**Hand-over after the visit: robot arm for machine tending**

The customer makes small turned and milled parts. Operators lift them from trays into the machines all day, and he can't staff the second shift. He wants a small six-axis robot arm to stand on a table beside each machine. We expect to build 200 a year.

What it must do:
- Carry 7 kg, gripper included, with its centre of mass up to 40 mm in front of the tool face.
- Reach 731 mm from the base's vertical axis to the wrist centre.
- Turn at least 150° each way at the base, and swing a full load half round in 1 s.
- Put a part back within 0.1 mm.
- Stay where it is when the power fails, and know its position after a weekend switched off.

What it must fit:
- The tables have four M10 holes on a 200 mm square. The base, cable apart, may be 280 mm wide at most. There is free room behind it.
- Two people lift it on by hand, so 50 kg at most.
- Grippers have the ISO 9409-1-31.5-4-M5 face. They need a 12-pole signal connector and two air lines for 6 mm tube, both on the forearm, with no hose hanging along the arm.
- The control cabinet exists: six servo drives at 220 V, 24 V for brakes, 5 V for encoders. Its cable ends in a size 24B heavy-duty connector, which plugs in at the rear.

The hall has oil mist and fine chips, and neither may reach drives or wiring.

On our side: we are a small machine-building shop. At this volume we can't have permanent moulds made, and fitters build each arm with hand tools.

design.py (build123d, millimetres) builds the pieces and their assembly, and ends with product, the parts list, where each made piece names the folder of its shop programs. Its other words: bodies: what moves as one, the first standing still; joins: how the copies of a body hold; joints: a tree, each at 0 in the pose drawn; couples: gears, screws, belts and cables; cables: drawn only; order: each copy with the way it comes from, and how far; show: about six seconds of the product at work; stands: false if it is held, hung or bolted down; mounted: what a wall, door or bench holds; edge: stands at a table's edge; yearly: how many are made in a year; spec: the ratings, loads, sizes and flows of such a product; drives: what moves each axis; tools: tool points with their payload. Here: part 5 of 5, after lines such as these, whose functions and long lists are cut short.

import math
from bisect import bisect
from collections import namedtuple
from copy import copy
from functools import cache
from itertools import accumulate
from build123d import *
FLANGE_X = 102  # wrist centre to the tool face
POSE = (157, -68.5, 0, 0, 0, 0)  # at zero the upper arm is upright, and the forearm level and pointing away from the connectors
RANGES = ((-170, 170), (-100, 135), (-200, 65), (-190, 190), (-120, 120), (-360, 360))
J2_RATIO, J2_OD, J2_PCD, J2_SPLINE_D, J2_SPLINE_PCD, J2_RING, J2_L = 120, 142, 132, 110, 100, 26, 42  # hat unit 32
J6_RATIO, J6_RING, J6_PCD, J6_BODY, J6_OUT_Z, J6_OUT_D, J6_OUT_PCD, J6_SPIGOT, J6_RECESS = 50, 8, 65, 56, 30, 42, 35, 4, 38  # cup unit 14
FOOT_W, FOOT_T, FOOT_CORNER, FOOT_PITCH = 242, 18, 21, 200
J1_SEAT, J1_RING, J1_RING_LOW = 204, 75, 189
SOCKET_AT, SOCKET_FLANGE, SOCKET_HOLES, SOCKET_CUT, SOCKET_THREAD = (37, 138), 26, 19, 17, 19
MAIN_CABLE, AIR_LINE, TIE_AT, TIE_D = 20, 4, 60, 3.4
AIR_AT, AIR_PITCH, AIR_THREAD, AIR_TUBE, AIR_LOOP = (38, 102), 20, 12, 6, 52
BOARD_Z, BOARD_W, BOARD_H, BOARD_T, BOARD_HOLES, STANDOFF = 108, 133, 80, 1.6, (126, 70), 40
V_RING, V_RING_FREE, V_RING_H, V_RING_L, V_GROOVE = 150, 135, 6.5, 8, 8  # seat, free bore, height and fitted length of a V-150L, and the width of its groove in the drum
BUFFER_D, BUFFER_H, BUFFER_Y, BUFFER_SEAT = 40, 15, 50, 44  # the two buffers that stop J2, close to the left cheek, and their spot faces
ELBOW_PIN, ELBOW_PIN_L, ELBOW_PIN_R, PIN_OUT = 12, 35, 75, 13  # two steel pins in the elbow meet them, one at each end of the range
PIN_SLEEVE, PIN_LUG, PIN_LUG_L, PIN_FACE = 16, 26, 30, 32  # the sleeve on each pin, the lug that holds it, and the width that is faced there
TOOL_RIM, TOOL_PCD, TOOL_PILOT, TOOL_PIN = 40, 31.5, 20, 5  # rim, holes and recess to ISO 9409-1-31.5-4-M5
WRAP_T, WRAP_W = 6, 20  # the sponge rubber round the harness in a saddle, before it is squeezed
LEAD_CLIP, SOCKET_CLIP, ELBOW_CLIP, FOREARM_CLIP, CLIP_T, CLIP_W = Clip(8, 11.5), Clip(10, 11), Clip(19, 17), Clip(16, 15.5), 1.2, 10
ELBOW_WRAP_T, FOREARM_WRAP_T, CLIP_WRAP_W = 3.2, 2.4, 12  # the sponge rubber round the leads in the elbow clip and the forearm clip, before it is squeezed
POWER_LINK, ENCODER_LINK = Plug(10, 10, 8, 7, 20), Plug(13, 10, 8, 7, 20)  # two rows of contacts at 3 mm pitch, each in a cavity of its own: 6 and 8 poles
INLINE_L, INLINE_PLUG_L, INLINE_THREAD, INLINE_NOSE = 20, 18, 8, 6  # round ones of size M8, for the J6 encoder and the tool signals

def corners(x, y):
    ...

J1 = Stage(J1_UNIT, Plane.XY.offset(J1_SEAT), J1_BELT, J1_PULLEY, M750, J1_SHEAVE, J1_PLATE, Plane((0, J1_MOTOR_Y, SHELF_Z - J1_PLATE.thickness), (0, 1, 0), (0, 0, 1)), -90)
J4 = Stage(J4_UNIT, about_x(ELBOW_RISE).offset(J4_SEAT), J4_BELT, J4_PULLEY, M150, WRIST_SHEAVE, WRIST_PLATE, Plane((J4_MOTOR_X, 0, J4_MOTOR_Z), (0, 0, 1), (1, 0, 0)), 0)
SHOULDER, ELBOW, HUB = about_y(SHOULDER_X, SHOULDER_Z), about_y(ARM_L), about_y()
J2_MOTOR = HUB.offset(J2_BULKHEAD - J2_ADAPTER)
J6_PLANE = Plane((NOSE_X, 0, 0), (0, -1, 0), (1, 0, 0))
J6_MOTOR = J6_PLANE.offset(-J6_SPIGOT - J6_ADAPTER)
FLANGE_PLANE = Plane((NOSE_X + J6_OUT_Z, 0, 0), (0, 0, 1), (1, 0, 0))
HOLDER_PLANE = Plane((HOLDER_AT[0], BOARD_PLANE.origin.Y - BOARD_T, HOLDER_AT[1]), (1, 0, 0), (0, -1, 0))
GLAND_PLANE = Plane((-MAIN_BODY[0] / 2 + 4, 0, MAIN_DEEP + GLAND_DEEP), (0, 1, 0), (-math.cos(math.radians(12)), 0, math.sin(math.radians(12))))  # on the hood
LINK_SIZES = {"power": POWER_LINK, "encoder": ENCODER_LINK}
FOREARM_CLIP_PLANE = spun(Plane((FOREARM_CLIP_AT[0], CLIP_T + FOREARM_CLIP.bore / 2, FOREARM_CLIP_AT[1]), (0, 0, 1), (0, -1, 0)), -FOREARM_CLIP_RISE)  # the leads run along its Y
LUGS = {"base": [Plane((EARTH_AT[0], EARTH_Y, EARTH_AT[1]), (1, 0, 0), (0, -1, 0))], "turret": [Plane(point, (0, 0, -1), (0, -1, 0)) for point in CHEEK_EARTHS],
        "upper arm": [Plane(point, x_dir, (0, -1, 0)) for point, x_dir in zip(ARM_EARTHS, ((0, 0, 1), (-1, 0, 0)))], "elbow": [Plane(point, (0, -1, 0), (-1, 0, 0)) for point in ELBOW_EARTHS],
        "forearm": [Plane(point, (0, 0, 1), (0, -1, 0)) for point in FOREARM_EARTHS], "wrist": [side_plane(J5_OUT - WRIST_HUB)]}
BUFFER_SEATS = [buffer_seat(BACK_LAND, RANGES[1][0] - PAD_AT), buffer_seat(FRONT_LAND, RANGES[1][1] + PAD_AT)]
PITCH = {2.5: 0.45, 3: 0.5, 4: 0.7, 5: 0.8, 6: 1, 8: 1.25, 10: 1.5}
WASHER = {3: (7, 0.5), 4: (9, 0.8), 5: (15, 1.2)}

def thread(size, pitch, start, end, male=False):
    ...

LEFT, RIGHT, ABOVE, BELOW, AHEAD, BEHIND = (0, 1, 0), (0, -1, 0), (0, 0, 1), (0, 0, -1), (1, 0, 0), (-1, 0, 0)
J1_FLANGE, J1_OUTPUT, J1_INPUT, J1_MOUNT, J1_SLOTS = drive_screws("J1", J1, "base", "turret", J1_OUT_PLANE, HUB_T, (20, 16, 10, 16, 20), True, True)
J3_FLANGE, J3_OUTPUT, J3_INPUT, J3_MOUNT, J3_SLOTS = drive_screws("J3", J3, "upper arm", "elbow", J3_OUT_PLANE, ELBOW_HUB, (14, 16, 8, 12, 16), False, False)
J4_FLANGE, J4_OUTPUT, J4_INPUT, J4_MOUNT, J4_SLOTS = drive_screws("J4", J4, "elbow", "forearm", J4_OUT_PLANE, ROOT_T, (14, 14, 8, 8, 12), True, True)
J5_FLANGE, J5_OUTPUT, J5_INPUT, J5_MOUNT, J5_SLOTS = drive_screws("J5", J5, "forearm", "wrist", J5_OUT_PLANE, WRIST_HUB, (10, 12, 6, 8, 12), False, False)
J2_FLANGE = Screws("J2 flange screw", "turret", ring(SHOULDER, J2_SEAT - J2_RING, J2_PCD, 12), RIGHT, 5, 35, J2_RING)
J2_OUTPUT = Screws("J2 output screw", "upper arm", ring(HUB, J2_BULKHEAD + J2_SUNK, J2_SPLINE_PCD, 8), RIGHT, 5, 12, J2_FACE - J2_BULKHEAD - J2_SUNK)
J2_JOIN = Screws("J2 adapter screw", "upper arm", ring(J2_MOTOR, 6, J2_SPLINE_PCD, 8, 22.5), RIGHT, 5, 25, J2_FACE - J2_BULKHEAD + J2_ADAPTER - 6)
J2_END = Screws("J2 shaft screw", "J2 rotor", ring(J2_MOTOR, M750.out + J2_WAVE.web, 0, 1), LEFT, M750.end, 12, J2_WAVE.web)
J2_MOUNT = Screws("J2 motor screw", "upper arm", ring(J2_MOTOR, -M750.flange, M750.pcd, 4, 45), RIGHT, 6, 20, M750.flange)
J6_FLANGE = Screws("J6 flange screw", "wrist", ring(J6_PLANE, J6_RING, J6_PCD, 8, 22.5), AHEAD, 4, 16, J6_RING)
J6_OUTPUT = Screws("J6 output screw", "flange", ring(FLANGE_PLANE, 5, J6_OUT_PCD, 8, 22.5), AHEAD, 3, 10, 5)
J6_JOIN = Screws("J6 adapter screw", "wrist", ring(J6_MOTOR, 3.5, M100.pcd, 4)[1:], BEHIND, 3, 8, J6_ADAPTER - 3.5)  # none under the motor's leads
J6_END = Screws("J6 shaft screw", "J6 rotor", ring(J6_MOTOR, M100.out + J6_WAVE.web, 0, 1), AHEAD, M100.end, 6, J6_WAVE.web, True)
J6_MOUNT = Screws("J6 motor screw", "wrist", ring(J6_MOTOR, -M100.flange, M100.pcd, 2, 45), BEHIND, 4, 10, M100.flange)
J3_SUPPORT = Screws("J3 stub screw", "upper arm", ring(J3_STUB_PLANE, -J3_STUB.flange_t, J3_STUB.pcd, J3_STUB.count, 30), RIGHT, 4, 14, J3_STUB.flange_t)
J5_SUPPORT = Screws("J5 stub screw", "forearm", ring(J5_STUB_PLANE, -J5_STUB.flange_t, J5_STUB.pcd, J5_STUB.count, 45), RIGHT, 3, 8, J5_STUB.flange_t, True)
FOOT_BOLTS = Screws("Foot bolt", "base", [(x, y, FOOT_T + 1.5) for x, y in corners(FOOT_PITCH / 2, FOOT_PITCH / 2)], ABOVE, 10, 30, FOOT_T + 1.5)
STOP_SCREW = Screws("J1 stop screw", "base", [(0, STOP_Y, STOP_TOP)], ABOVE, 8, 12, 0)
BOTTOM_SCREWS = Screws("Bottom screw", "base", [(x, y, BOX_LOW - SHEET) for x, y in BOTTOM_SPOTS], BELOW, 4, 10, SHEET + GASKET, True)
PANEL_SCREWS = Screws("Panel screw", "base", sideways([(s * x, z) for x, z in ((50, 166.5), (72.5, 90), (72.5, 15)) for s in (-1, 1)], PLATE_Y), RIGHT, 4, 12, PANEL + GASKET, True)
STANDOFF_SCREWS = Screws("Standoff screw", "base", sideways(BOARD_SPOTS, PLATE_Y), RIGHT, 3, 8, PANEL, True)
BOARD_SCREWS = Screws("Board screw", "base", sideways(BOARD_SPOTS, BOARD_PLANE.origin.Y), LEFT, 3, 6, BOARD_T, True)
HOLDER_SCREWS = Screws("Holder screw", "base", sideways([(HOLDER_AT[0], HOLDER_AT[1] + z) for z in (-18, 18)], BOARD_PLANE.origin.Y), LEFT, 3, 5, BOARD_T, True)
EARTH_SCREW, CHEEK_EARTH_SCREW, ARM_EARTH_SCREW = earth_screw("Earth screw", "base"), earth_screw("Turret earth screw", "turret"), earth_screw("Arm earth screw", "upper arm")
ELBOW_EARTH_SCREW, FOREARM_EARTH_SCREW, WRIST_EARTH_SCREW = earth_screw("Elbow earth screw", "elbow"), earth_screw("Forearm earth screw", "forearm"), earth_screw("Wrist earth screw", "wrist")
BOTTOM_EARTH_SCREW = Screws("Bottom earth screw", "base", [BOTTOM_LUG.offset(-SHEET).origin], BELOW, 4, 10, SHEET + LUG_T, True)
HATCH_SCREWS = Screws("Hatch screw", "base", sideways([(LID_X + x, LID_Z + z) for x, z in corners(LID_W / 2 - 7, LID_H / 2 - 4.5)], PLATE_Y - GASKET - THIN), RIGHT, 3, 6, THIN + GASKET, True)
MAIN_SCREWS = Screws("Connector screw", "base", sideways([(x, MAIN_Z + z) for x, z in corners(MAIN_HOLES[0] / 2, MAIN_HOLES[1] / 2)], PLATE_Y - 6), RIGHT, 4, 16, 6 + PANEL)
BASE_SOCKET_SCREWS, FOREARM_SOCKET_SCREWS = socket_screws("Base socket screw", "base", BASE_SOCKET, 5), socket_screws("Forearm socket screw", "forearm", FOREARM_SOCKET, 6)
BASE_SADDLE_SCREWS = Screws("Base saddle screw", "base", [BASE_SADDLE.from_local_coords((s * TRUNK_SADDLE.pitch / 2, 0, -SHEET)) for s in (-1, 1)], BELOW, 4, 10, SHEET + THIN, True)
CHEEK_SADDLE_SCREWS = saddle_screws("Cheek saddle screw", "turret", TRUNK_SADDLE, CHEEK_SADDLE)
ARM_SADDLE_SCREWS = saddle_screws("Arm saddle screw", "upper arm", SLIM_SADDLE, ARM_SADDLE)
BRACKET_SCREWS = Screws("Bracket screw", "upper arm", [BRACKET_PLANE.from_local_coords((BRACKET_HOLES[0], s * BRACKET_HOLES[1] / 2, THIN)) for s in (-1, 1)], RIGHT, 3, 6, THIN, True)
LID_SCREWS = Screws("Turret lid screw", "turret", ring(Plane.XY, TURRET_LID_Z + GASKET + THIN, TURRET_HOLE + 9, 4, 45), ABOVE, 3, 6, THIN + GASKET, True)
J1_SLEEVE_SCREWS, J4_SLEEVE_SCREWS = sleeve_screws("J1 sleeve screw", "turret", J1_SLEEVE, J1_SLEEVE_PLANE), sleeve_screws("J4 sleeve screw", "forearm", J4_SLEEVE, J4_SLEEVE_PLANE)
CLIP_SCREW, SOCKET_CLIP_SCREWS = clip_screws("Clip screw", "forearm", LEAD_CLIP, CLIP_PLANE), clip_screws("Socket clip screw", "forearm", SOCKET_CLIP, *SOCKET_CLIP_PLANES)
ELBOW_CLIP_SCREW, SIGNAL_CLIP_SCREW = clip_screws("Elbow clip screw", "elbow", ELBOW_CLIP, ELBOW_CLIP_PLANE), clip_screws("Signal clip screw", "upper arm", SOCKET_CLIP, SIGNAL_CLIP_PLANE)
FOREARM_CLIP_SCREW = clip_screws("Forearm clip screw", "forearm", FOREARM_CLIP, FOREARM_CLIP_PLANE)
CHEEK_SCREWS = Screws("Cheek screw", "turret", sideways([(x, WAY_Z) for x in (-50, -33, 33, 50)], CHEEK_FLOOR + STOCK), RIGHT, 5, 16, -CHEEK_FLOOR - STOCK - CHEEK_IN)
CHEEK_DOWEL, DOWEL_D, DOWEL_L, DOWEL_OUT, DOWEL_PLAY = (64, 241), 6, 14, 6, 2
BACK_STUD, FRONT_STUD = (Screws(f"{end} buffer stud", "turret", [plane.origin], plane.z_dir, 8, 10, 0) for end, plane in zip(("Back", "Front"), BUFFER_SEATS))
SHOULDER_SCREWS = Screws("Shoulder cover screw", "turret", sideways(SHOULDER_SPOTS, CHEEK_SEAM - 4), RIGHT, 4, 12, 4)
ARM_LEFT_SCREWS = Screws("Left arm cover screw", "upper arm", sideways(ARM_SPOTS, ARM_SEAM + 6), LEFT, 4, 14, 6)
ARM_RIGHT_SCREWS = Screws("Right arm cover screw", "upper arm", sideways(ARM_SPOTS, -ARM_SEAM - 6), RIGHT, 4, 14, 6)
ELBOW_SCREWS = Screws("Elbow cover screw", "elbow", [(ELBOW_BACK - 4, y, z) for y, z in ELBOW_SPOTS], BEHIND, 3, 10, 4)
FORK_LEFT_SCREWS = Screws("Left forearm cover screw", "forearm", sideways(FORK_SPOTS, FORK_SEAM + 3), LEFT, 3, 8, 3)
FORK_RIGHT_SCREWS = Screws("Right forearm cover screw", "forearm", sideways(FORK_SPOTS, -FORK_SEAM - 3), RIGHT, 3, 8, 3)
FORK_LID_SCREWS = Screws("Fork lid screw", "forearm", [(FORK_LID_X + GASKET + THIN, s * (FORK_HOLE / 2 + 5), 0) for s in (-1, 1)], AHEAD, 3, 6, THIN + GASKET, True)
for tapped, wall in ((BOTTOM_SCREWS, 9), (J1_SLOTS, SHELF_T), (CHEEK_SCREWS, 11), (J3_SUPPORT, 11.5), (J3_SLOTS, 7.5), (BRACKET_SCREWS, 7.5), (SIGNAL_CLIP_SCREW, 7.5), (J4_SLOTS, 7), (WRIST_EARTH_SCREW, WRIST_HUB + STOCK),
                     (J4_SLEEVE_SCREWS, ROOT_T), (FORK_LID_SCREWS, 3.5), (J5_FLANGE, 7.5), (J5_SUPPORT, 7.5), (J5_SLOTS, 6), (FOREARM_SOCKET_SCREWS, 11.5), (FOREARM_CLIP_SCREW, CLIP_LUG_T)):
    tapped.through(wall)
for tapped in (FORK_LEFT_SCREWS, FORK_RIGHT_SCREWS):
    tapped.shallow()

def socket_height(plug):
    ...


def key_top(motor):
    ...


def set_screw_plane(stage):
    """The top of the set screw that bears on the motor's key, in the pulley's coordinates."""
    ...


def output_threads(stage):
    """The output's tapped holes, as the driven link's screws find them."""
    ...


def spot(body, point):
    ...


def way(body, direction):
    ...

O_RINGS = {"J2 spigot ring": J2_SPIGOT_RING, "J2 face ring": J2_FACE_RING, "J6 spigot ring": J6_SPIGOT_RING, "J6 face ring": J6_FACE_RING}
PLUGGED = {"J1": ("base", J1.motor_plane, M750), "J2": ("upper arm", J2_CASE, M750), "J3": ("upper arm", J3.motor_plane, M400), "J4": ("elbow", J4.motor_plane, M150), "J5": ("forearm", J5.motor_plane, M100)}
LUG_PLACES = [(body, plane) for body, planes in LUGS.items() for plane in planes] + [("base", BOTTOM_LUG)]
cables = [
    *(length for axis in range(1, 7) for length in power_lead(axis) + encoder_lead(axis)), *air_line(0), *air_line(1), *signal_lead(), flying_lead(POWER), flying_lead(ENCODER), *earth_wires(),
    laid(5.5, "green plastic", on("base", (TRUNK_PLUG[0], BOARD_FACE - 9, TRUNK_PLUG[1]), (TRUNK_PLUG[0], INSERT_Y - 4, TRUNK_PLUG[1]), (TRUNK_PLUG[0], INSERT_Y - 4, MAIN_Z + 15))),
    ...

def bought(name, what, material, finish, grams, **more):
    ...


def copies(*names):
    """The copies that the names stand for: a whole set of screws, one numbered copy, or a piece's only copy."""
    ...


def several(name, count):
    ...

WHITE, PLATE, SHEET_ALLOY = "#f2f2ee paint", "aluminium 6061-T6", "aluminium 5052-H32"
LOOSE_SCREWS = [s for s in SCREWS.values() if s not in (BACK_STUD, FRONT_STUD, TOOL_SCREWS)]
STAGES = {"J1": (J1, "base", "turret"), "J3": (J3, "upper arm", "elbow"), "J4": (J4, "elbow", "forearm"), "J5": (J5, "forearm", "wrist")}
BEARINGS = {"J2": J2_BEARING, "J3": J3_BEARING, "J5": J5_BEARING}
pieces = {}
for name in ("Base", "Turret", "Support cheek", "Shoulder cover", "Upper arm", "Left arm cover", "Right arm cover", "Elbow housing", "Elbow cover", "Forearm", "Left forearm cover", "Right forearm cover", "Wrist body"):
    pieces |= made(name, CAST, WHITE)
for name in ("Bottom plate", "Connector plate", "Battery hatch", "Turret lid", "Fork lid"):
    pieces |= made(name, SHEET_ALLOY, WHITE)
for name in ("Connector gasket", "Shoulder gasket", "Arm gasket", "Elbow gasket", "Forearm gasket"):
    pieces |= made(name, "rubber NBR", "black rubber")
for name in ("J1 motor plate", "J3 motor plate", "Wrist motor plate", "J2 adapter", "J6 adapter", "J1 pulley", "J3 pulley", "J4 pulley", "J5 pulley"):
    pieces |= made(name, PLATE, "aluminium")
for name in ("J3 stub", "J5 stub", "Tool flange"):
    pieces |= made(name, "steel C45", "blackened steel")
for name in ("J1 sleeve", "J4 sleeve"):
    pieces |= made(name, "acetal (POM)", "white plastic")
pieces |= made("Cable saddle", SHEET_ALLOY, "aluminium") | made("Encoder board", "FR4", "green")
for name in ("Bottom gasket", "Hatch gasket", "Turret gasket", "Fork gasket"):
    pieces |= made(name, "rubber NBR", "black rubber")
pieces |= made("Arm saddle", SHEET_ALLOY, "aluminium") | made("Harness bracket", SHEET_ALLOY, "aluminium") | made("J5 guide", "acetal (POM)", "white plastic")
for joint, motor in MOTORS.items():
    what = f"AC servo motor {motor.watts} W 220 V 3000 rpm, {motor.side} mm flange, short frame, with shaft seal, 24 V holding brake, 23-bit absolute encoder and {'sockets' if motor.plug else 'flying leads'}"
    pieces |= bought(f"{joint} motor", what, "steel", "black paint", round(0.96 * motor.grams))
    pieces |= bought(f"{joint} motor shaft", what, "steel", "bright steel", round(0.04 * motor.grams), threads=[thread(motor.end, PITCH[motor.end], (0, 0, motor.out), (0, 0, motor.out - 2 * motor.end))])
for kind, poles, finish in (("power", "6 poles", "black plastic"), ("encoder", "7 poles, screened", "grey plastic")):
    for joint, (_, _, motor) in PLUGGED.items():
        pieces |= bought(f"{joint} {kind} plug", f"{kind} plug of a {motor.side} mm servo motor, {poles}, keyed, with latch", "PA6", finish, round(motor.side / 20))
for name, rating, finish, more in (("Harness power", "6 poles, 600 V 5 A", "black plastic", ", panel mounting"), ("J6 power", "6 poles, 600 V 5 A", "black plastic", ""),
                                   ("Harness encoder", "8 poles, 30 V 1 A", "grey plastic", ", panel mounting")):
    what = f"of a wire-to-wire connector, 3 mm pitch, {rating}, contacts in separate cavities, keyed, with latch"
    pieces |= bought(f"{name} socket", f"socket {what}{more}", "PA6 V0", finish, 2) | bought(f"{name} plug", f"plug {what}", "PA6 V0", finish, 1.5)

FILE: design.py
for name, rating in (("J6 encoder", "8 poles, 30 V 1.5 A, screened"), ("Harness signal", "12 poles, 30 V 1 A")):
    pieces |= bought(f"{name} socket", f"in-line socket M{INLINE_THREAD}, {rating}, keyed", "brass", "nickel", 5, threads=[thread(INLINE_THREAD, 0.5, (0, 0, 0), (0, 0, INLINE_NOSE + 1.5))])
    pieces |= bought(f"{name} plug", f"in-line plug M{INLINE_THREAD}, {rating}, keyed", "brass", "nickel", 6, threads=[thread(INLINE_THREAD, 0.5, (0, 0, 0), (0, 0, INLINE_NOSE), True)])
for joint, (stage, _, _) in STAGES.items():
    unit, belt, sheave = stage.unit, stage.belt, stage.sheave
    what = f"strain wave reducer, {unit.kind} unit {unit.size}, {unit.ratio} to 1, {unit.torque} N m, sealed, with crossed roller bearing"
    pieces |= bought(f"{joint} reducer housing", what, "alloy steel", "grey steel", unit.grams[0])
    pieces |= bought(f"{joint} reducer output", what, "bearing steel", "bright steel", unit.grams[1], threads=output_threads(stage).listed())
    pieces |= bought(f"{joint} reducer input", what, "alloy steel", "bright steel", unit.grams[2], threads=stage.screws[2].seen_from(stage.input_plane).listed())
    pieces |= bought(f"{joint} belt", f"timing belt HTD {belt.profile.pitch}M, {belt.width} wide, endless, {belt.teeth * belt.profile.pitch} long, {belt.teeth} teeth", "rubber", "black rubber",
                     round(belt.teeth * belt.profile.pitch ** 2 * belt.width / 1400))
    top = set_screw_plane(stage).origin
    pieces |= bought(f"{joint} motor pulley", f"timing pulley HTD {belt.profile.pitch}M, {belt.motor_teeth} teeth, {belt.width} mm belt, bore {stage.motor.shaft}, keyway", "aluminium 6061", "aluminium", sheave.grams,
                     threads=[thread(sheave.screw, PITCH[sheave.screw], (sheave.hub / 2, 0, top.Z), (key_top(stage.motor) + 0.2, 0, top.Z))])
    pieces[f"{joint} set screw"] = {"bought": f"ISO4026 M{sheave.screw}x{sheave.screw_l}"}
what = f"strain wave reducer, hat unit 32, {J2_RATIO} to 1, 137 N m, sealed, with end cover, Oldham coupling and crossed roller bearing"
pieces |= bought("J2 reducer housing", what, "alloy steel", "grey steel", 1300) | bought("J2 wave generator", what, "alloy steel", "bright steel", 350)
pieces |= bought("J2 reducer output", what, "alloy steel", "bright steel", 950, threads=J2_OUTPUT.seen_from(HUB).listed() + J2_JOIN.seen_from(HUB).listed())
what = f"strain wave reducer, high-torque cup unit 14, {J6_RATIO} to 1, 7 N m, sealed, with Oldham coupling and crossed roller bearing"
pieces |= bought("J6 reducer housing", what, "alloy steel", "bright steel", 360, threads=J6_JOIN.seen_from(J6_PLANE).listed()) | bought("J6 wave generator", what, "alloy steel", "bright steel", 45)
pieces |= bought("J6 reducer output", what, "bearing steel", "blackened steel", 115, threads=J6_OUTPUT.seen_from(J6_PLANE).listed())
for joint, bearing in BEARINGS.items():
    what = f"thin section ball bearing {bearing.bore} x {bearing.od} x {bearing.width}, sealed both sides"
    for side in ("inner", "outer"):
        pieces |= bought(f"{joint} bearing {side} ring", what, "bearing steel", "ground steel", bearing.grams / 2)

HOUSING = "heavy-duty connector size 24B, bulkhead housing with modular insert, 16 A 500 V"
HOOD = "heavy-duty connector size 24B, side-entry hood with modular insert and M32 cable gland"
LEVER = "locking lever clip for a size 24B connector"
PLUG = "circular signal plug, 12 poles, screw coupling, with boot"
pieces |= bought("Connector housing", HOUSING, "aluminium", "#7b7e80 paint", 230) | bought("Connector flange seal", HOUSING, "rubber NBR", "black rubber", 6) | bought("Connector hood seal", HOUSING, "rubber NBR", "black rubber", 5)
pieces |= bought("Connector hood", HOOD, "aluminium", "#7b7e80 paint", 380, threads=[thread(32, 1.5, GLAND_PLANE.origin, GLAND_PLANE.offset(-10).origin)])
pieces |= bought("Cable gland", HOOD, "brass", "nickel", 90, threads=[thread(32, 1.5, (0, 0, 0), (0, 0, -9), True)])
pieces |= bought("Connector lever", LEVER, "stainless steel", "stainless steel", 35) | bought("Lever grip", LEVER, "PA6", "#1c2038 plastic", 25)
# The sockets' flange gaskets, the fittings' sealing washers and the reducers' face seals come with them and aren't drawn
pieces |= bought("Signal socket", "circular signal socket, 12 poles, square flange", "brass", "nickel", 22, threads=[thread(SOCKET_THREAD, 1, (0, 0, 14), (0, 0, 5), True)])
pieces |= bought("Signal plug", PLUG, "brass", "nickel", 40, threads=[thread(SOCKET_THREAD, 1, (0, 0, 6), (0, 0, 14))]) | bought("Plug boot", PLUG, "rubber", "black rubber", 3)
pieces |= bought("Air fitting", f"bulkhead push-in pneumatic fitting M12x1, {AIR_TUBE} mm to {AIR_LINE} mm tube, 10 bar", "brass", "brass", 16, threads=[thread(AIR_THREAD, 1, (0, 0, 0), (0, 0, -13), True)])
pieces |= bought("Air loop", f"polyurethane air tube {AIR_TUBE} x {AIR_TUBE - 2}", "TPU", "#1668e0 plastic", 2, tube=AIR_TUBE)
pieces |= bought("Standoff", f"brass board spacer M3 x {STANDOFF}, hexagon, tapped at both ends", "brass", "brass", 8, threads=[thread(3, 0.5, (0, 0, z), (0, 0, z + way * 8)) for z, way in ((0, 1), (STANDOFF, -1))])
pieces |= bought("Cell holder", "battery holder 2 x AA, with two solder pins for each cell and two M3 bushes", "PP", "black plastic", 12, threads=HOLDER_SCREWS.seen_from(HOLDER_PLANE).listed())
pieces |= bought("Cell", "lithium thionyl chloride cell AA, ER14505, 3.6 V 2.4 Ah", "steel", "#6a3d9a plastic", 19)
pieces |= bought("Earth lug", "crimp ring lug M4, 1.5 mm2", "copper", "tin", 1)
pieces |= bought("Type plate", "self-adhesive aluminium type plate, blank", "aluminium", "#8d929a paint", 4)
NATURAL_PU = "#e9e4d2 plastic"
pieces |= bought("J2 buffer", f"polyurethane stop buffer {BUFFER_D} x {BUFFER_H}, 95 Shore A, stud M{BACK_STUD.size}", "TPU", NATURAL_PU, 40,
                 threads=[thread(BACK_STUD.size, PITCH[BACK_STUD.size], (0, 0, 0), (0, 0, -BACK_STUD.length), True)])
pieces |= bought("J3 stop sleeve", f"polyurethane buffer sleeve {PIN_SLEEVE} x {PIN_OUT} for a {ELBOW_PIN} mm pin, 95 Shore A", "TPU", NATURAL_PU, 1.4)
pieces |= {"J3 stop pin": {"bought": f"ISO2338 {ELBOW_PIN}x{ELBOW_PIN_L}"}}
pieces |= bought("J2 V-ring", f"V-ring axial lip seal V-{V_RING}L, NBR, free bore {V_RING_FREE}", "rubber NBR", "black rubber", 14)
pieces |= bought("Fitting nut", "thin panel nut M12x1, hexagon 14, 2 thick, brass", "brass", "nickel", 1.1, threads=[thread(AIR_THREAD, 1, (0, 0, 0), (0, 0, 2))])
for name, clip in (("Lead clip", LEAD_CLIP), ("Socket clip", SOCKET_CLIP), ("Elbow clip", ELBOW_CLIP), ("Forearm clip", FOREARM_CLIP)):
    pieces |= bought(name, f"nylon P-clip {clip.bore} mm, {CLIP_W} wide, M3, black", "PA6", "black plastic", round(clip.bore / 12, 1))
pieces |= bought("Flat clip", f"nylon flat cable clip {POWER_LINK.width} x {socket_height(POWER_LINK):.0f} mm, {CLIP_W} wide, M3, black", "PA6", "black plastic", 0.9)
for name, length in (("Harness wrap", 105), ("Arm wrap", 75)):
    pieces |= bought(name, f"self-adhesive firm EPDM sponge strip, {WRAP_W} wide, {length} long, {WRAP_T} thick before it is squeezed", "foam", "black rubber", round(length / 30, 1))
for name, length, thick, grams in (("Elbow wrap", 53, ELBOW_WRAP_T, 0.6), ("Forearm wrap", 45, FOREARM_WRAP_T, 0.4)):
    pieces |= bought(name, f"self-adhesive firm EPDM sponge strip, {CLIP_WRAP_W} wide, {length} long, {thick} thick before it is squeezed", "foam", "black rubber", grams)
pieces |= {name: {"bought": f"ORING {seal.bore}x{seal.cord}"} for name, seal in O_RINGS.items()}
pieces |= {"Dowel": {"bought": f"ISO2338 {DOWEL_D}x{DOWEL_L}"}, "Foot washer": {"bought": "ISO7089 M10"}} | {f"{name} nut": {"bought": "ISO10511 M4"} for name in ("Saddle", "Connector", "Earth")}
for screws in LOOSE_SCREWS:
    if screws.washer:
        pieces |= bought(screws.name, f"socket head cap screw M{screws.size}x{screws.nominal}, 8.8, with captive plain washer of {WASHER[screws.size][0]} mm, DIN 6900", "steel", "blackened steel",
                         round(screws.size ** 2 * (screws.nominal + 4 * screws.size) / 170, 1), threads=[thread(screws.size, PITCH[screws.size], (0, 0, 0), (0, 0, -screws.length), True)])
    else:
        pieces[screws.name] = {"bought": f"{'ISO7380' if screws.button else 'ISO4762'} M{screws.size}x{screws.length}", "finish": "stainless steel" if screws.button or screws in (FOOT_BOLTS, MAIN_SCREWS) else "blackened steel"}
pieces[STOP_SCREW.name]["finish"] = WHITE

bodies = {
    "base": copies("Base"),
    "turret": copies("Turret", "Turret lid", "Turret gasket", "Support cheek", "Shoulder cover", "Shoulder gasket", "J1 sleeve", *several("J2 buffer", 2), "Dowel", "Cable saddle-2", "Harness wrap-2",
                     "J1 reducer output", "J2 reducer housing", "J2 bearing inner ring"),
    "upper arm": copies("Upper arm", "Left arm cover", "Right arm cover", *several("Arm gasket", 2), "Arm saddle", "Arm wrap", "J2 reducer output", "J2 adapter", "J2 spigot ring", "J2 face ring",
                        "J2 motor", "J2 bearing outer ring", "J3 reducer housing", "J3 motor plate", "J3 motor", "J3 belt", "J3 stub", "J3 bearing inner ring",
                        "J2 V-ring", "Harness bracket", *(name for kind in LINK_SIZES for part in ("socket", "plug") for name in several(f"Harness {kind} {part}", 3)),
                        "Socket clip-2", "Harness signal socket", "Harness signal plug"),
    "elbow": copies("Elbow housing", "Elbow cover", "Elbow gasket", "J3 reducer output", "J3 bearing outer ring", "J4 reducer housing", "Wrist motor plate-1", "J4 motor", "J4 belt", "Elbow clip", "Elbow wrap",
                    *several("J3 stop pin", 2), *several("J3 stop sleeve", 2)),
    "forearm": copies("Forearm", "Left forearm cover", "Right forearm cover", *several("Forearm gasket", 2), "Fork lid", "Fork gasket", "Lead clip", "J4 sleeve", "J4 reducer output", "J5 reducer housing",
                      "Wrist motor plate-2", "J5 motor", "J5 belt", "J5 stub", "J5 bearing inner ring", "Signal socket-2", "Signal plug-2", "Plug boot-2", "Air fitting-3", "Air fitting-4", "Air loop-2",
                      "J5 guide", "Forearm clip", "Forearm wrap", "Flat clip", "Socket clip-1", "J6 power socket", "J6 encoder socket", "J6 power plug", "J6 encoder plug"),
    "wrist": copies("Wrist body", "J5 reducer output", "J5 bearing outer ring", "J6 reducer housing", "J6 adapter", "J6 spigot ring", "J6 face ring", "J6 motor"),
    "flange": copies("Tool flange", "J6 reducer output"),
    **{f"{joint} input": copies(f"{joint} reducer input", f"{joint} pulley") for joint in STAGES},
    **{f"{joint} rotor": copies(f"{joint} motor shaft", f"{joint} motor pulley", f"{joint} set screw") for joint in STAGES},
    **{f"{joint} rotor": copies(f"{joint} motor shaft", f"{joint} wave generator") for joint in ("J2", "J6")},
}
for screws in LOOSE_SCREWS:
    bodies[screws.body] += copies(screws)
for joint, (body, _, _) in PLUGGED.items():
    bodies[body] += copies(f"{joint} power plug", f"{joint} encoder plug")
LUG_OF = {body: [f"Earth lug-{k + 1}" for k, (its_body, _) in enumerate(LUG_PLACES[:-1]) if its_body == body] for body in LUGS}
for body, lugs in LUG_OF.items():
    bodies[body] += lugs


def hinge(name, on, moves, point, axis, **more):
    return {"name": name, "type": "hinge", "on": on, "moves": moves, "at": spot(on, point), "axis": way(on, axis), **more}


LINKS = ("base", "turret", "upper arm", "elbow", "forearm", "wrist", "flange")
AXES = (((0, 0, J1_SEAT), ABOVE), (SHOULDER.origin, LEFT), (ELBOW.origin, LEFT), (J4.plane.origin, AHEAD), ((0, 0, 0), LEFT), (FLANGE_PLANE.origin, AHEAD))

joints = [hinge(f"J{k + 1}", LINKS[k], LINKS[k + 1], *AXES[k], range=[end - POSE[k] for end in RANGES[k]]) for k in range(6)]
joints += [hinge("J2 motor", "upper arm", "J2 rotor", J2_MOTOR.origin, LEFT), hinge("J6 motor", "wrist", "J6 rotor", J6_MOTOR.origin, AHEAD)]
couples = [{"follows": "J2 motor", "drive": "J2", "ratio": J2_RATIO, "between": copies("J2 wave generator", "J2 reducer output"), "unit": True},
           {"follows": "J6 motor", "drive": "J6", "ratio": -J6_RATIO, "between": copies("J6 wave generator", "J6 reducer output"), "unit": True}]
for joint, (stage, body, _) in STAGES.items():
    axis = AXES[int(joint[1]) - 1][1]
    joints += [hinge(f"{joint} input", body, f"{joint} input", stage.pulley_plane.origin, axis), hinge(f"{joint} motor", body, f"{joint} rotor", stage.face.origin, axis)]
    couples += [{"follows": f"{joint} input", "drive": joint, "ratio": -stage.unit.ratio, "between": copies(f"{joint} reducer input", f"{joint} reducer output"), "unit": True},
                {"follows": f"{joint} motor", "drive": f"{joint} input", "between": copies(f"{joint} motor pulley", f"{joint} pulley"), "belt": f"{joint} belt-1"}]

# Rated and peak torque (N m) are the reducers'; top speed (degrees a second) is the motors' 5000 rpm or less.
RATINGS = {"J1": (118, 304, 300), "J2": (137, 353, 240), "J3": (52, 107, 300), "J4": (19, 44, 375), "J5": (15, 29, 375), "J6": (7, 23, 600)}


def put(names, body=None, direction=None, travel=None, **more):
    step = {"put": [name for name in names if name.startswith("@")] if isinstance(names[0], str) and names[0].startswith("@") else copies(*names)}
    return step | ({"from": way(body, direction), "travel": travel} if direction else {}) | more


def drive_in(*sets):
    return [put([s], s.body, tuple(s.planes[0].z_dir), s.length + 12) for s in sets]


def group(name, body, direction, travel, *steps, **more):
    return [{"group": name, "steps": list(steps)}, put([f"@{name}"], body, direction, travel, **more)]


def reducer_steps(joint, side, travel):
    """The reducer takes its pulley on the bench, and is screwed into its link."""
    stage, body, _ = STAGES[joint]
    return [*group(f"{joint} reducer", body, side, travel, put([f"{joint} reducer {part}" for part in ("housing", "output", "input")]), put([f"{joint} pulley"], body, tuple(-stage.plane.z_dir), 20), *drive_in(stage.screws[2])),
            *drive_in(stage.screws[0])]


def motor_steps(joint, plate, side, travel, **more):
    """On the bench the motor takes plate, pulley and belt. As it goes in, the belt slides onto the reducer's pulley, which has no flanges; then it is pushed along its slots until the belt is taut."""
    stage, body, _ = STAGES[joint]
    shaft = tuple(stage.face.z_dir)
    mount = [put([plate], body, shaft, 45), *drive_in(stage.screws[3])]
    pulley = [put([f"{joint} motor pulley"], body, shaft, 40), put([f"{joint} set screw"], body, tuple(stage.sheave_plane.x_dir), 15)]
    return [*group(f"{joint} motor", body, side, travel, put([f"{joint} motor", f"{joint} motor shaft"]), *(pulley + mount if stage is J1 else mount + pulley), put([f"{joint} belt"], in_place="wound"), **more),
            *drive_in(stage.screws[4])]


def plug_step(joint, travel):
    body, plane, _ = PLUGGED[joint]
    return put([f"{joint} power plug", f"{joint} encoder plug"], body, tuple(-plane.z_dir), travel)


def earth_steps(screws, travel=20):
    return [put(LUG_OF[screws.body], screws.body, tuple(screws.planes[0].z_dir), travel), *drive_in(screws)]


def direct_steps(joint, body, shaft, mount, end):
    """On the bench a motor that drives its reducer directly takes the adapter with its O-rings, and the wave generator with its screw."""
    return [put([f"{joint} motor", f"{joint} motor shaft"]), put([f"{joint} face ring"], body, shaft, 45), put([f"{joint} adapter"], body, shaft, 45), *drive_in(mount),
            put([f"{joint} spigot ring"], body, shaft, 35), put([f"{joint} wave generator"], body, shaft, 35), *drive_in(end)]


def saddle_steps(saddle, wrap, body, side, screws):
    return [put([wrap], body, side, 30), put([saddle], body, side, 30), *drive_in(screws)]


def inline_steps(name, clip, body):
    """An in-line connector is mated in its clip."""
    return group(f"{name} connector", body, RIGHT, 20, put([clip]), put([f"{name} socket"], body, AHEAD, 20), put([f"{name} plug"], body, BEHIND, 15))


def stub_steps(joint, body, screws):
    return [*group(f"{joint} stub", body, RIGHT, 50, put([f"{joint} stub"]), put([f"{joint} bearing inner ring", f"{joint} bearing outer ring"], body, LEFT, 15)), *drive_in(screws)]


def cover_steps(gasket, cover, screws, side):
    return [put([gasket], screws.body, side, 30), put([cover], screws.body, side, 40), *drive_in(screws)]


def outlet_steps(k, body, out, screws):
    return [put([f"Signal socket-{k}"], body, out, 25), *drive_in(screws), put([f"Air fitting-{2 * k - 1}", f"Air fitting-{2 * k}"], body, out, 25)]


# The lower harness is laid through base and turret before the turret's lid, and each length is clamped once it is plugged; cables are no step of this order
# To change the J1 or J4 belt, which circles the harness, the air lines are let out of their fittings, and the leads are unplugged and drawn back through the sleeve one by one.
order = [
    put(["Base"]), *drive_in(STOP_SCREW), *reducer_steps("J1", ABOVE, 70), *motor_steps("J1", "J1 motor plate", BELOW, 180), plug_step("J1", 75),
    put(["Turret"], "turret", ABOVE, 60), *drive_in(J1_OUTPUT), put(["J1 sleeve"], "turret", ABOVE, 125), *drive_in(J1_SLEEVE_SCREWS),
    put(["Turret gasket"], "turret", ABOVE, 15), put(["Turret lid"], "turret", ABOVE, 15), *drive_in(LID_SCREWS), *(put([f"J2 buffer-{k + 1}"], "turret", tuple(plane.z_dir), 20) for k, plane in enumerate(BUFFER_SEATS)),
    put(["J2 reducer housing", "J2 reducer output"], "turret", RIGHT, 60), *drive_in(J2_FLANGE),
    *group("upper arm", "turret", RIGHT, 200, put(["Upper arm"]), put(["J2 V-ring"], "turret", LEFT, 30)),
    *drive_in(J2_OUTPUT), *group("J2 motor", "turret", RIGHT, 190, *direct_steps("J2", "turret", LEFT, J2_MOUNT, J2_END)), *drive_in(J2_JOIN), put(["Dowel"], "turret", RIGHT, 20),
    *group("support cheek", "turret", RIGHT, 45, put(["Support cheek"]), put(["J2 bearing inner ring", "J2 bearing outer ring"], "turret", LEFT, 25)), *drive_in(CHEEK_SCREWS), plug_step("J2", 80),
    *group("elbow", "upper arm", AHEAD, 170, put(["Elbow housing"]), put(several("J3 stop pin", 2), "elbow", RIGHT, 30), put(several("J3 stop sleeve", 2), "elbow", RIGHT, 20)),
    *reducer_steps("J3", LEFT, 60), *drive_in(J3_OUTPUT), *stub_steps("J3", "upper arm", J3_SUPPORT), *motor_steps("J3", "J3 motor plate", LEFT, 140), plug_step("J3", 90),
    *reducer_steps("J4", AHEAD, 70), *motor_steps("J4", "Wrist motor plate-1", None, None, path=[way("elbow", move) for move in ((-30, 0, 0), (0, 0, 14), (-120, 0, 0))]), plug_step("J4", 60),
    put(["Forearm"], "forearm", AHEAD, 20), *drive_in(J4_OUTPUT), put(["J4 sleeve"], "forearm", AHEAD, 250), *drive_in(J4_SLEEVE_SCREWS),
    put(["Fork gasket"], "forearm", AHEAD, 20), put(["Fork lid"], "forearm", AHEAD, 20), *drive_in(FORK_LID_SCREWS),
    put(["Wrist body"], "forearm", AHEAD, 110), *reducer_steps("J5", LEFT, 35), *drive_in(J5_OUTPUT), *earth_steps(WRIST_EARTH_SCREW, 90), *stub_steps("J5", "forearm", J5_SUPPORT),
    put(["J5 guide"], "forearm", RIGHT, 30), *motor_steps("J5", "Wrist motor plate-2", LEFT, 120), plug_step("J5", 45),
    *group("J6 drive", "wrist", AHEAD, 115, *direct_steps("J6", "wrist", AHEAD, J6_MOUNT, J6_END), put(["J6 reducer housing", "J6 reducer output"], "wrist", AHEAD, 30), *drive_in(J6_JOIN)),
    *drive_in(J6_FLANGE), put(["Tool flange"], "wrist", AHEAD, 15), *drive_in(J6_OUTPUT),
    *inline_steps("J6 power", "Flat clip", "forearm"), *inline_steps("J6 encoder", "Socket clip-1", "forearm"),
    *drive_in(SOCKET_CLIP_SCREWS), *outlet_steps(2, "forearm", ABOVE, FOREARM_SOCKET_SCREWS), *earth_steps(FOREARM_EARTH_SCREW), put(["Lead clip"], "forearm", RIGHT, 20), *drive_in(CLIP_SCREW),
    *group("forearm clip", "forearm", RIGHT, 80, put(["Forearm clip"]), put(["Forearm wrap"], "forearm", tuple(FOREARM_CLIP_PLANE.y_dir), 20)), *drive_in(FOREARM_CLIP_SCREW),
    *earth_steps(ELBOW_EARTH_SCREW), *group("elbow clip", "elbow", BEHIND, 30, put(["Elbow clip"]), put(["Elbow wrap"], "elbow", LEFT, 20)), *drive_in(ELBOW_CLIP_SCREW),
    put(["Harness bracket"], "upper arm", RIGHT, 35), *drive_in(BRACKET_SCREWS), *earth_steps(ARM_EARTH_SCREW),
    *(put(several(f"Harness {kind} {part}", 3), "upper arm", side, 15) for kind in ("encoder", "power") for part, side in (("socket", AHEAD), ("plug", BEHIND))),
    *inline_steps("Harness signal", "Socket clip-2", "upper arm"), *drive_in(SIGNAL_CLIP_SCREW),
    *saddle_steps("Arm saddle", "Arm wrap", "upper arm", RIGHT, ARM_SADDLE_SCREWS), *saddle_steps("Cable saddle-2", "Harness wrap-2", "turret", RIGHT, CHEEK_SADDLE_SCREWS), *earth_steps(CHEEK_EARTH_SCREW),
    put(["Bottom gasket"], "base", BELOW, 20),
    *group("bottom plate", "base", BELOW, 30, put(["Bottom plate"]), *saddle_steps("Cable saddle-1", "Harness wrap-1", "base", ABOVE, BASE_SADDLE_SCREWS), put(several("Saddle nut", 2), "base", ABOVE, 20),
           *drive_in(BOTTOM_EARTH_SCREW), put([f"Earth lug-{len(LUG_PLACES)}"], "base", ABOVE, 20), put(["Earth nut"], "base", ABOVE, 20)),
    *drive_in(BOTTOM_SCREWS),
    *earth_steps(EARTH_SCREW, 40), put(["Connector gasket"], "base", RIGHT, 20),
    *group("connector plate", "base", RIGHT, 70, put(["Connector plate"]), put(["Connector housing", "Connector flange seal", "Connector hood seal"], "base", RIGHT, 25), *drive_in(MAIN_SCREWS),
           put(several("Connector nut", 4), "base", LEFT, 20), *outlet_steps(1, "base", RIGHT, BASE_SOCKET_SCREWS), put(several("Fitting nut", 2), "base", LEFT, 20),
           *group("board", "base", LEFT, 50, put(["Encoder board"]), put(["Cell holder"], "base", RIGHT, 20), *drive_in(HOLDER_SCREWS), put(several("Standoff", 4), "base", RIGHT, 20), *drive_in(BOARD_SCREWS)),
           *drive_in(STANDOFF_SCREWS)),
    *drive_in(PANEL_SCREWS), put(several("Cell", 2), "base", RIGHT, 60), *cover_steps("Hatch gasket", "Battery hatch", HATCH_SCREWS, RIGHT),
    *cover_steps("Shoulder gasket", "Shoulder cover", SHOULDER_SCREWS, RIGHT), *cover_steps("Arm gasket-1", "Left arm cover", ARM_LEFT_SCREWS, LEFT), *cover_steps("Arm gasket-2", "Right arm cover", ARM_RIGHT_SCREWS, RIGHT),
    *cover_steps("Elbow gasket", "Elbow cover", ELBOW_SCREWS, BEHIND), *cover_steps("Forearm gasket-1", "Left forearm cover", FORK_LEFT_SCREWS, LEFT), *cover_steps("Forearm gasket-2", "Right forearm cover", FORK_RIGHT_SCREWS, RIGHT),
    put(["Type plate"], "base", AHEAD, 20),
    *(put([f"{name}-{k + 1}"], path=[[0, 0, 50], [x, y, 0]]) for k, (x, y) in enumerate(corners(FOOT_PITCH / 2, FOOT_PITCH / 2)) for name in ("Foot washer", "Foot bolt")),
    put(["Signal plug-1", "Plug boot-1"], "base", RIGHT, 20), put(["Air loop-1"], "base", RIGHT, 20), put(["Signal plug-2", "Plug boot-2"], "forearm", ABOVE, 20), put(["Air loop-2"], "forearm", ABOVE, 20),
    put(["Connector hood", "Cable gland"], "base", RIGHT, 25), put(["Connector lever", "Lever grip"], "base", BELOW, 15),
]


def reach_for(*angles, seconds):
    return {"move": {f"J{k + 1}": angle - POSE[k] for k, angle in enumerate(angles)}, "seconds": seconds}


product = {
    "name": "Six-axis robot arm, 7 kg",
    "yearly": 200,
    "pieces": pieces,
    "bodies": bodies,
    "joins": [[*copies(a, b), how] for a, b, how in (
        ("Dowel", "Turret", "press"), ("J5 guide", "J5 stub", "press"),
        *((f"J3 stop pin-{k}", "Elbow housing", "press") for k in (1, 2)), *((f"J3 stop sleeve-{k}", f"J3 stop pin-{k}", "press") for k in (1, 2)),
        *((f"{joint} {kind} plug", f"{joint} motor", "snap") for joint in PLUGGED for kind in ("power", "encoder")), ("J6 power plug", "J6 power socket", "snap"),
        *((f"Harness {kind} plug-{k}", f"Harness {kind} socket-{k}", "snap") for kind in LINK_SIZES for k in (1, 2, 3)),
        *((f"Harness {kind} socket-{k}", "Harness bracket", "snap") for kind in LINK_SIZES for k in (1, 2, 3)),
        ("J6 power socket", "Flat clip", "clamp"), ("J6 encoder socket", "Socket clip-1", "clamp"), ("Harness signal socket", "Socket clip-2", "clamp"),
        ("Elbow wrap", "Elbow clip", "clamp"), ("Forearm wrap", "Forearm clip", "clamp"),
        ("J2 bearing inner ring", "Support cheek", "press"), ("J3 bearing inner ring", "J3 stub", "press"), ("J5 bearing inner ring", "J5 stub", "press"),
        ("Type plate", "Base", "glue"), ("Harness wrap-1", "Cable saddle-1", "glue"), ("Harness wrap-2", "Cable saddle-2", "glue"), ("Arm wrap", "Arm saddle", "glue"),
        ("Cell-1", "Cell holder", "snap"), ("Cell-2", "Cell holder", "snap"),
        ("Connector lever", "Connector housing", "clamp"), ("Connector lever", "Connector hood", "clamp"),  # it swings on the housing's pins and latches past centre on the hood's
        *((f"Air loop-{(k + 1) // 2}", f"Air fitting-{k}", "press") for k in (1, 2, 3, 4)))],  # the fitting's toothed collet grips the tube
    "joints": joints,
    "couples": couples,
    "drives": [{"joint": joint, "by": copies(f"{joint} motor", f"{joint} motor shaft"), "rated": rated, "peak": peak, "speed": speed, "brake": True} for joint, (rated, peak, speed) in RATINGS.items()],
    "tools": [{"on": "Tool flange-1", "at": spot("flange", (FLANGE_X, 0, 0)), "payload_kg": 7}],  # with its centre 50 mm from the flange at most; J3's rated torque sets that limit
    "cables": cables,
    "order": order,
    "show": [reach_for(70, 20, 5, 0, 65, 0, seconds=1.6), reach_for(70, 48, 8, 0, 34, 90, seconds=0.8), reach_for(70, 15, -10, 0, 85, 90, seconds=0.7),
             reach_for(-30, 25, -15, 90, 60, -180, seconds=1.5), reach_for(-30, 45, -10, 0, 55, -270, seconds=0.9), reach_for(*POSE, seconds=2)],
    "stands": False,
    "edge": [0, -1, 243],
    "mounted": copies("Base", FOOT_BOLTS),
    "spec": {"grams": 40000, "volts": 220, "mates": [["Tool flange-1", f"PCD {TOOL_PCD}"], ["Base-1", f"holes {FOOT_PITCH}"]]},
}
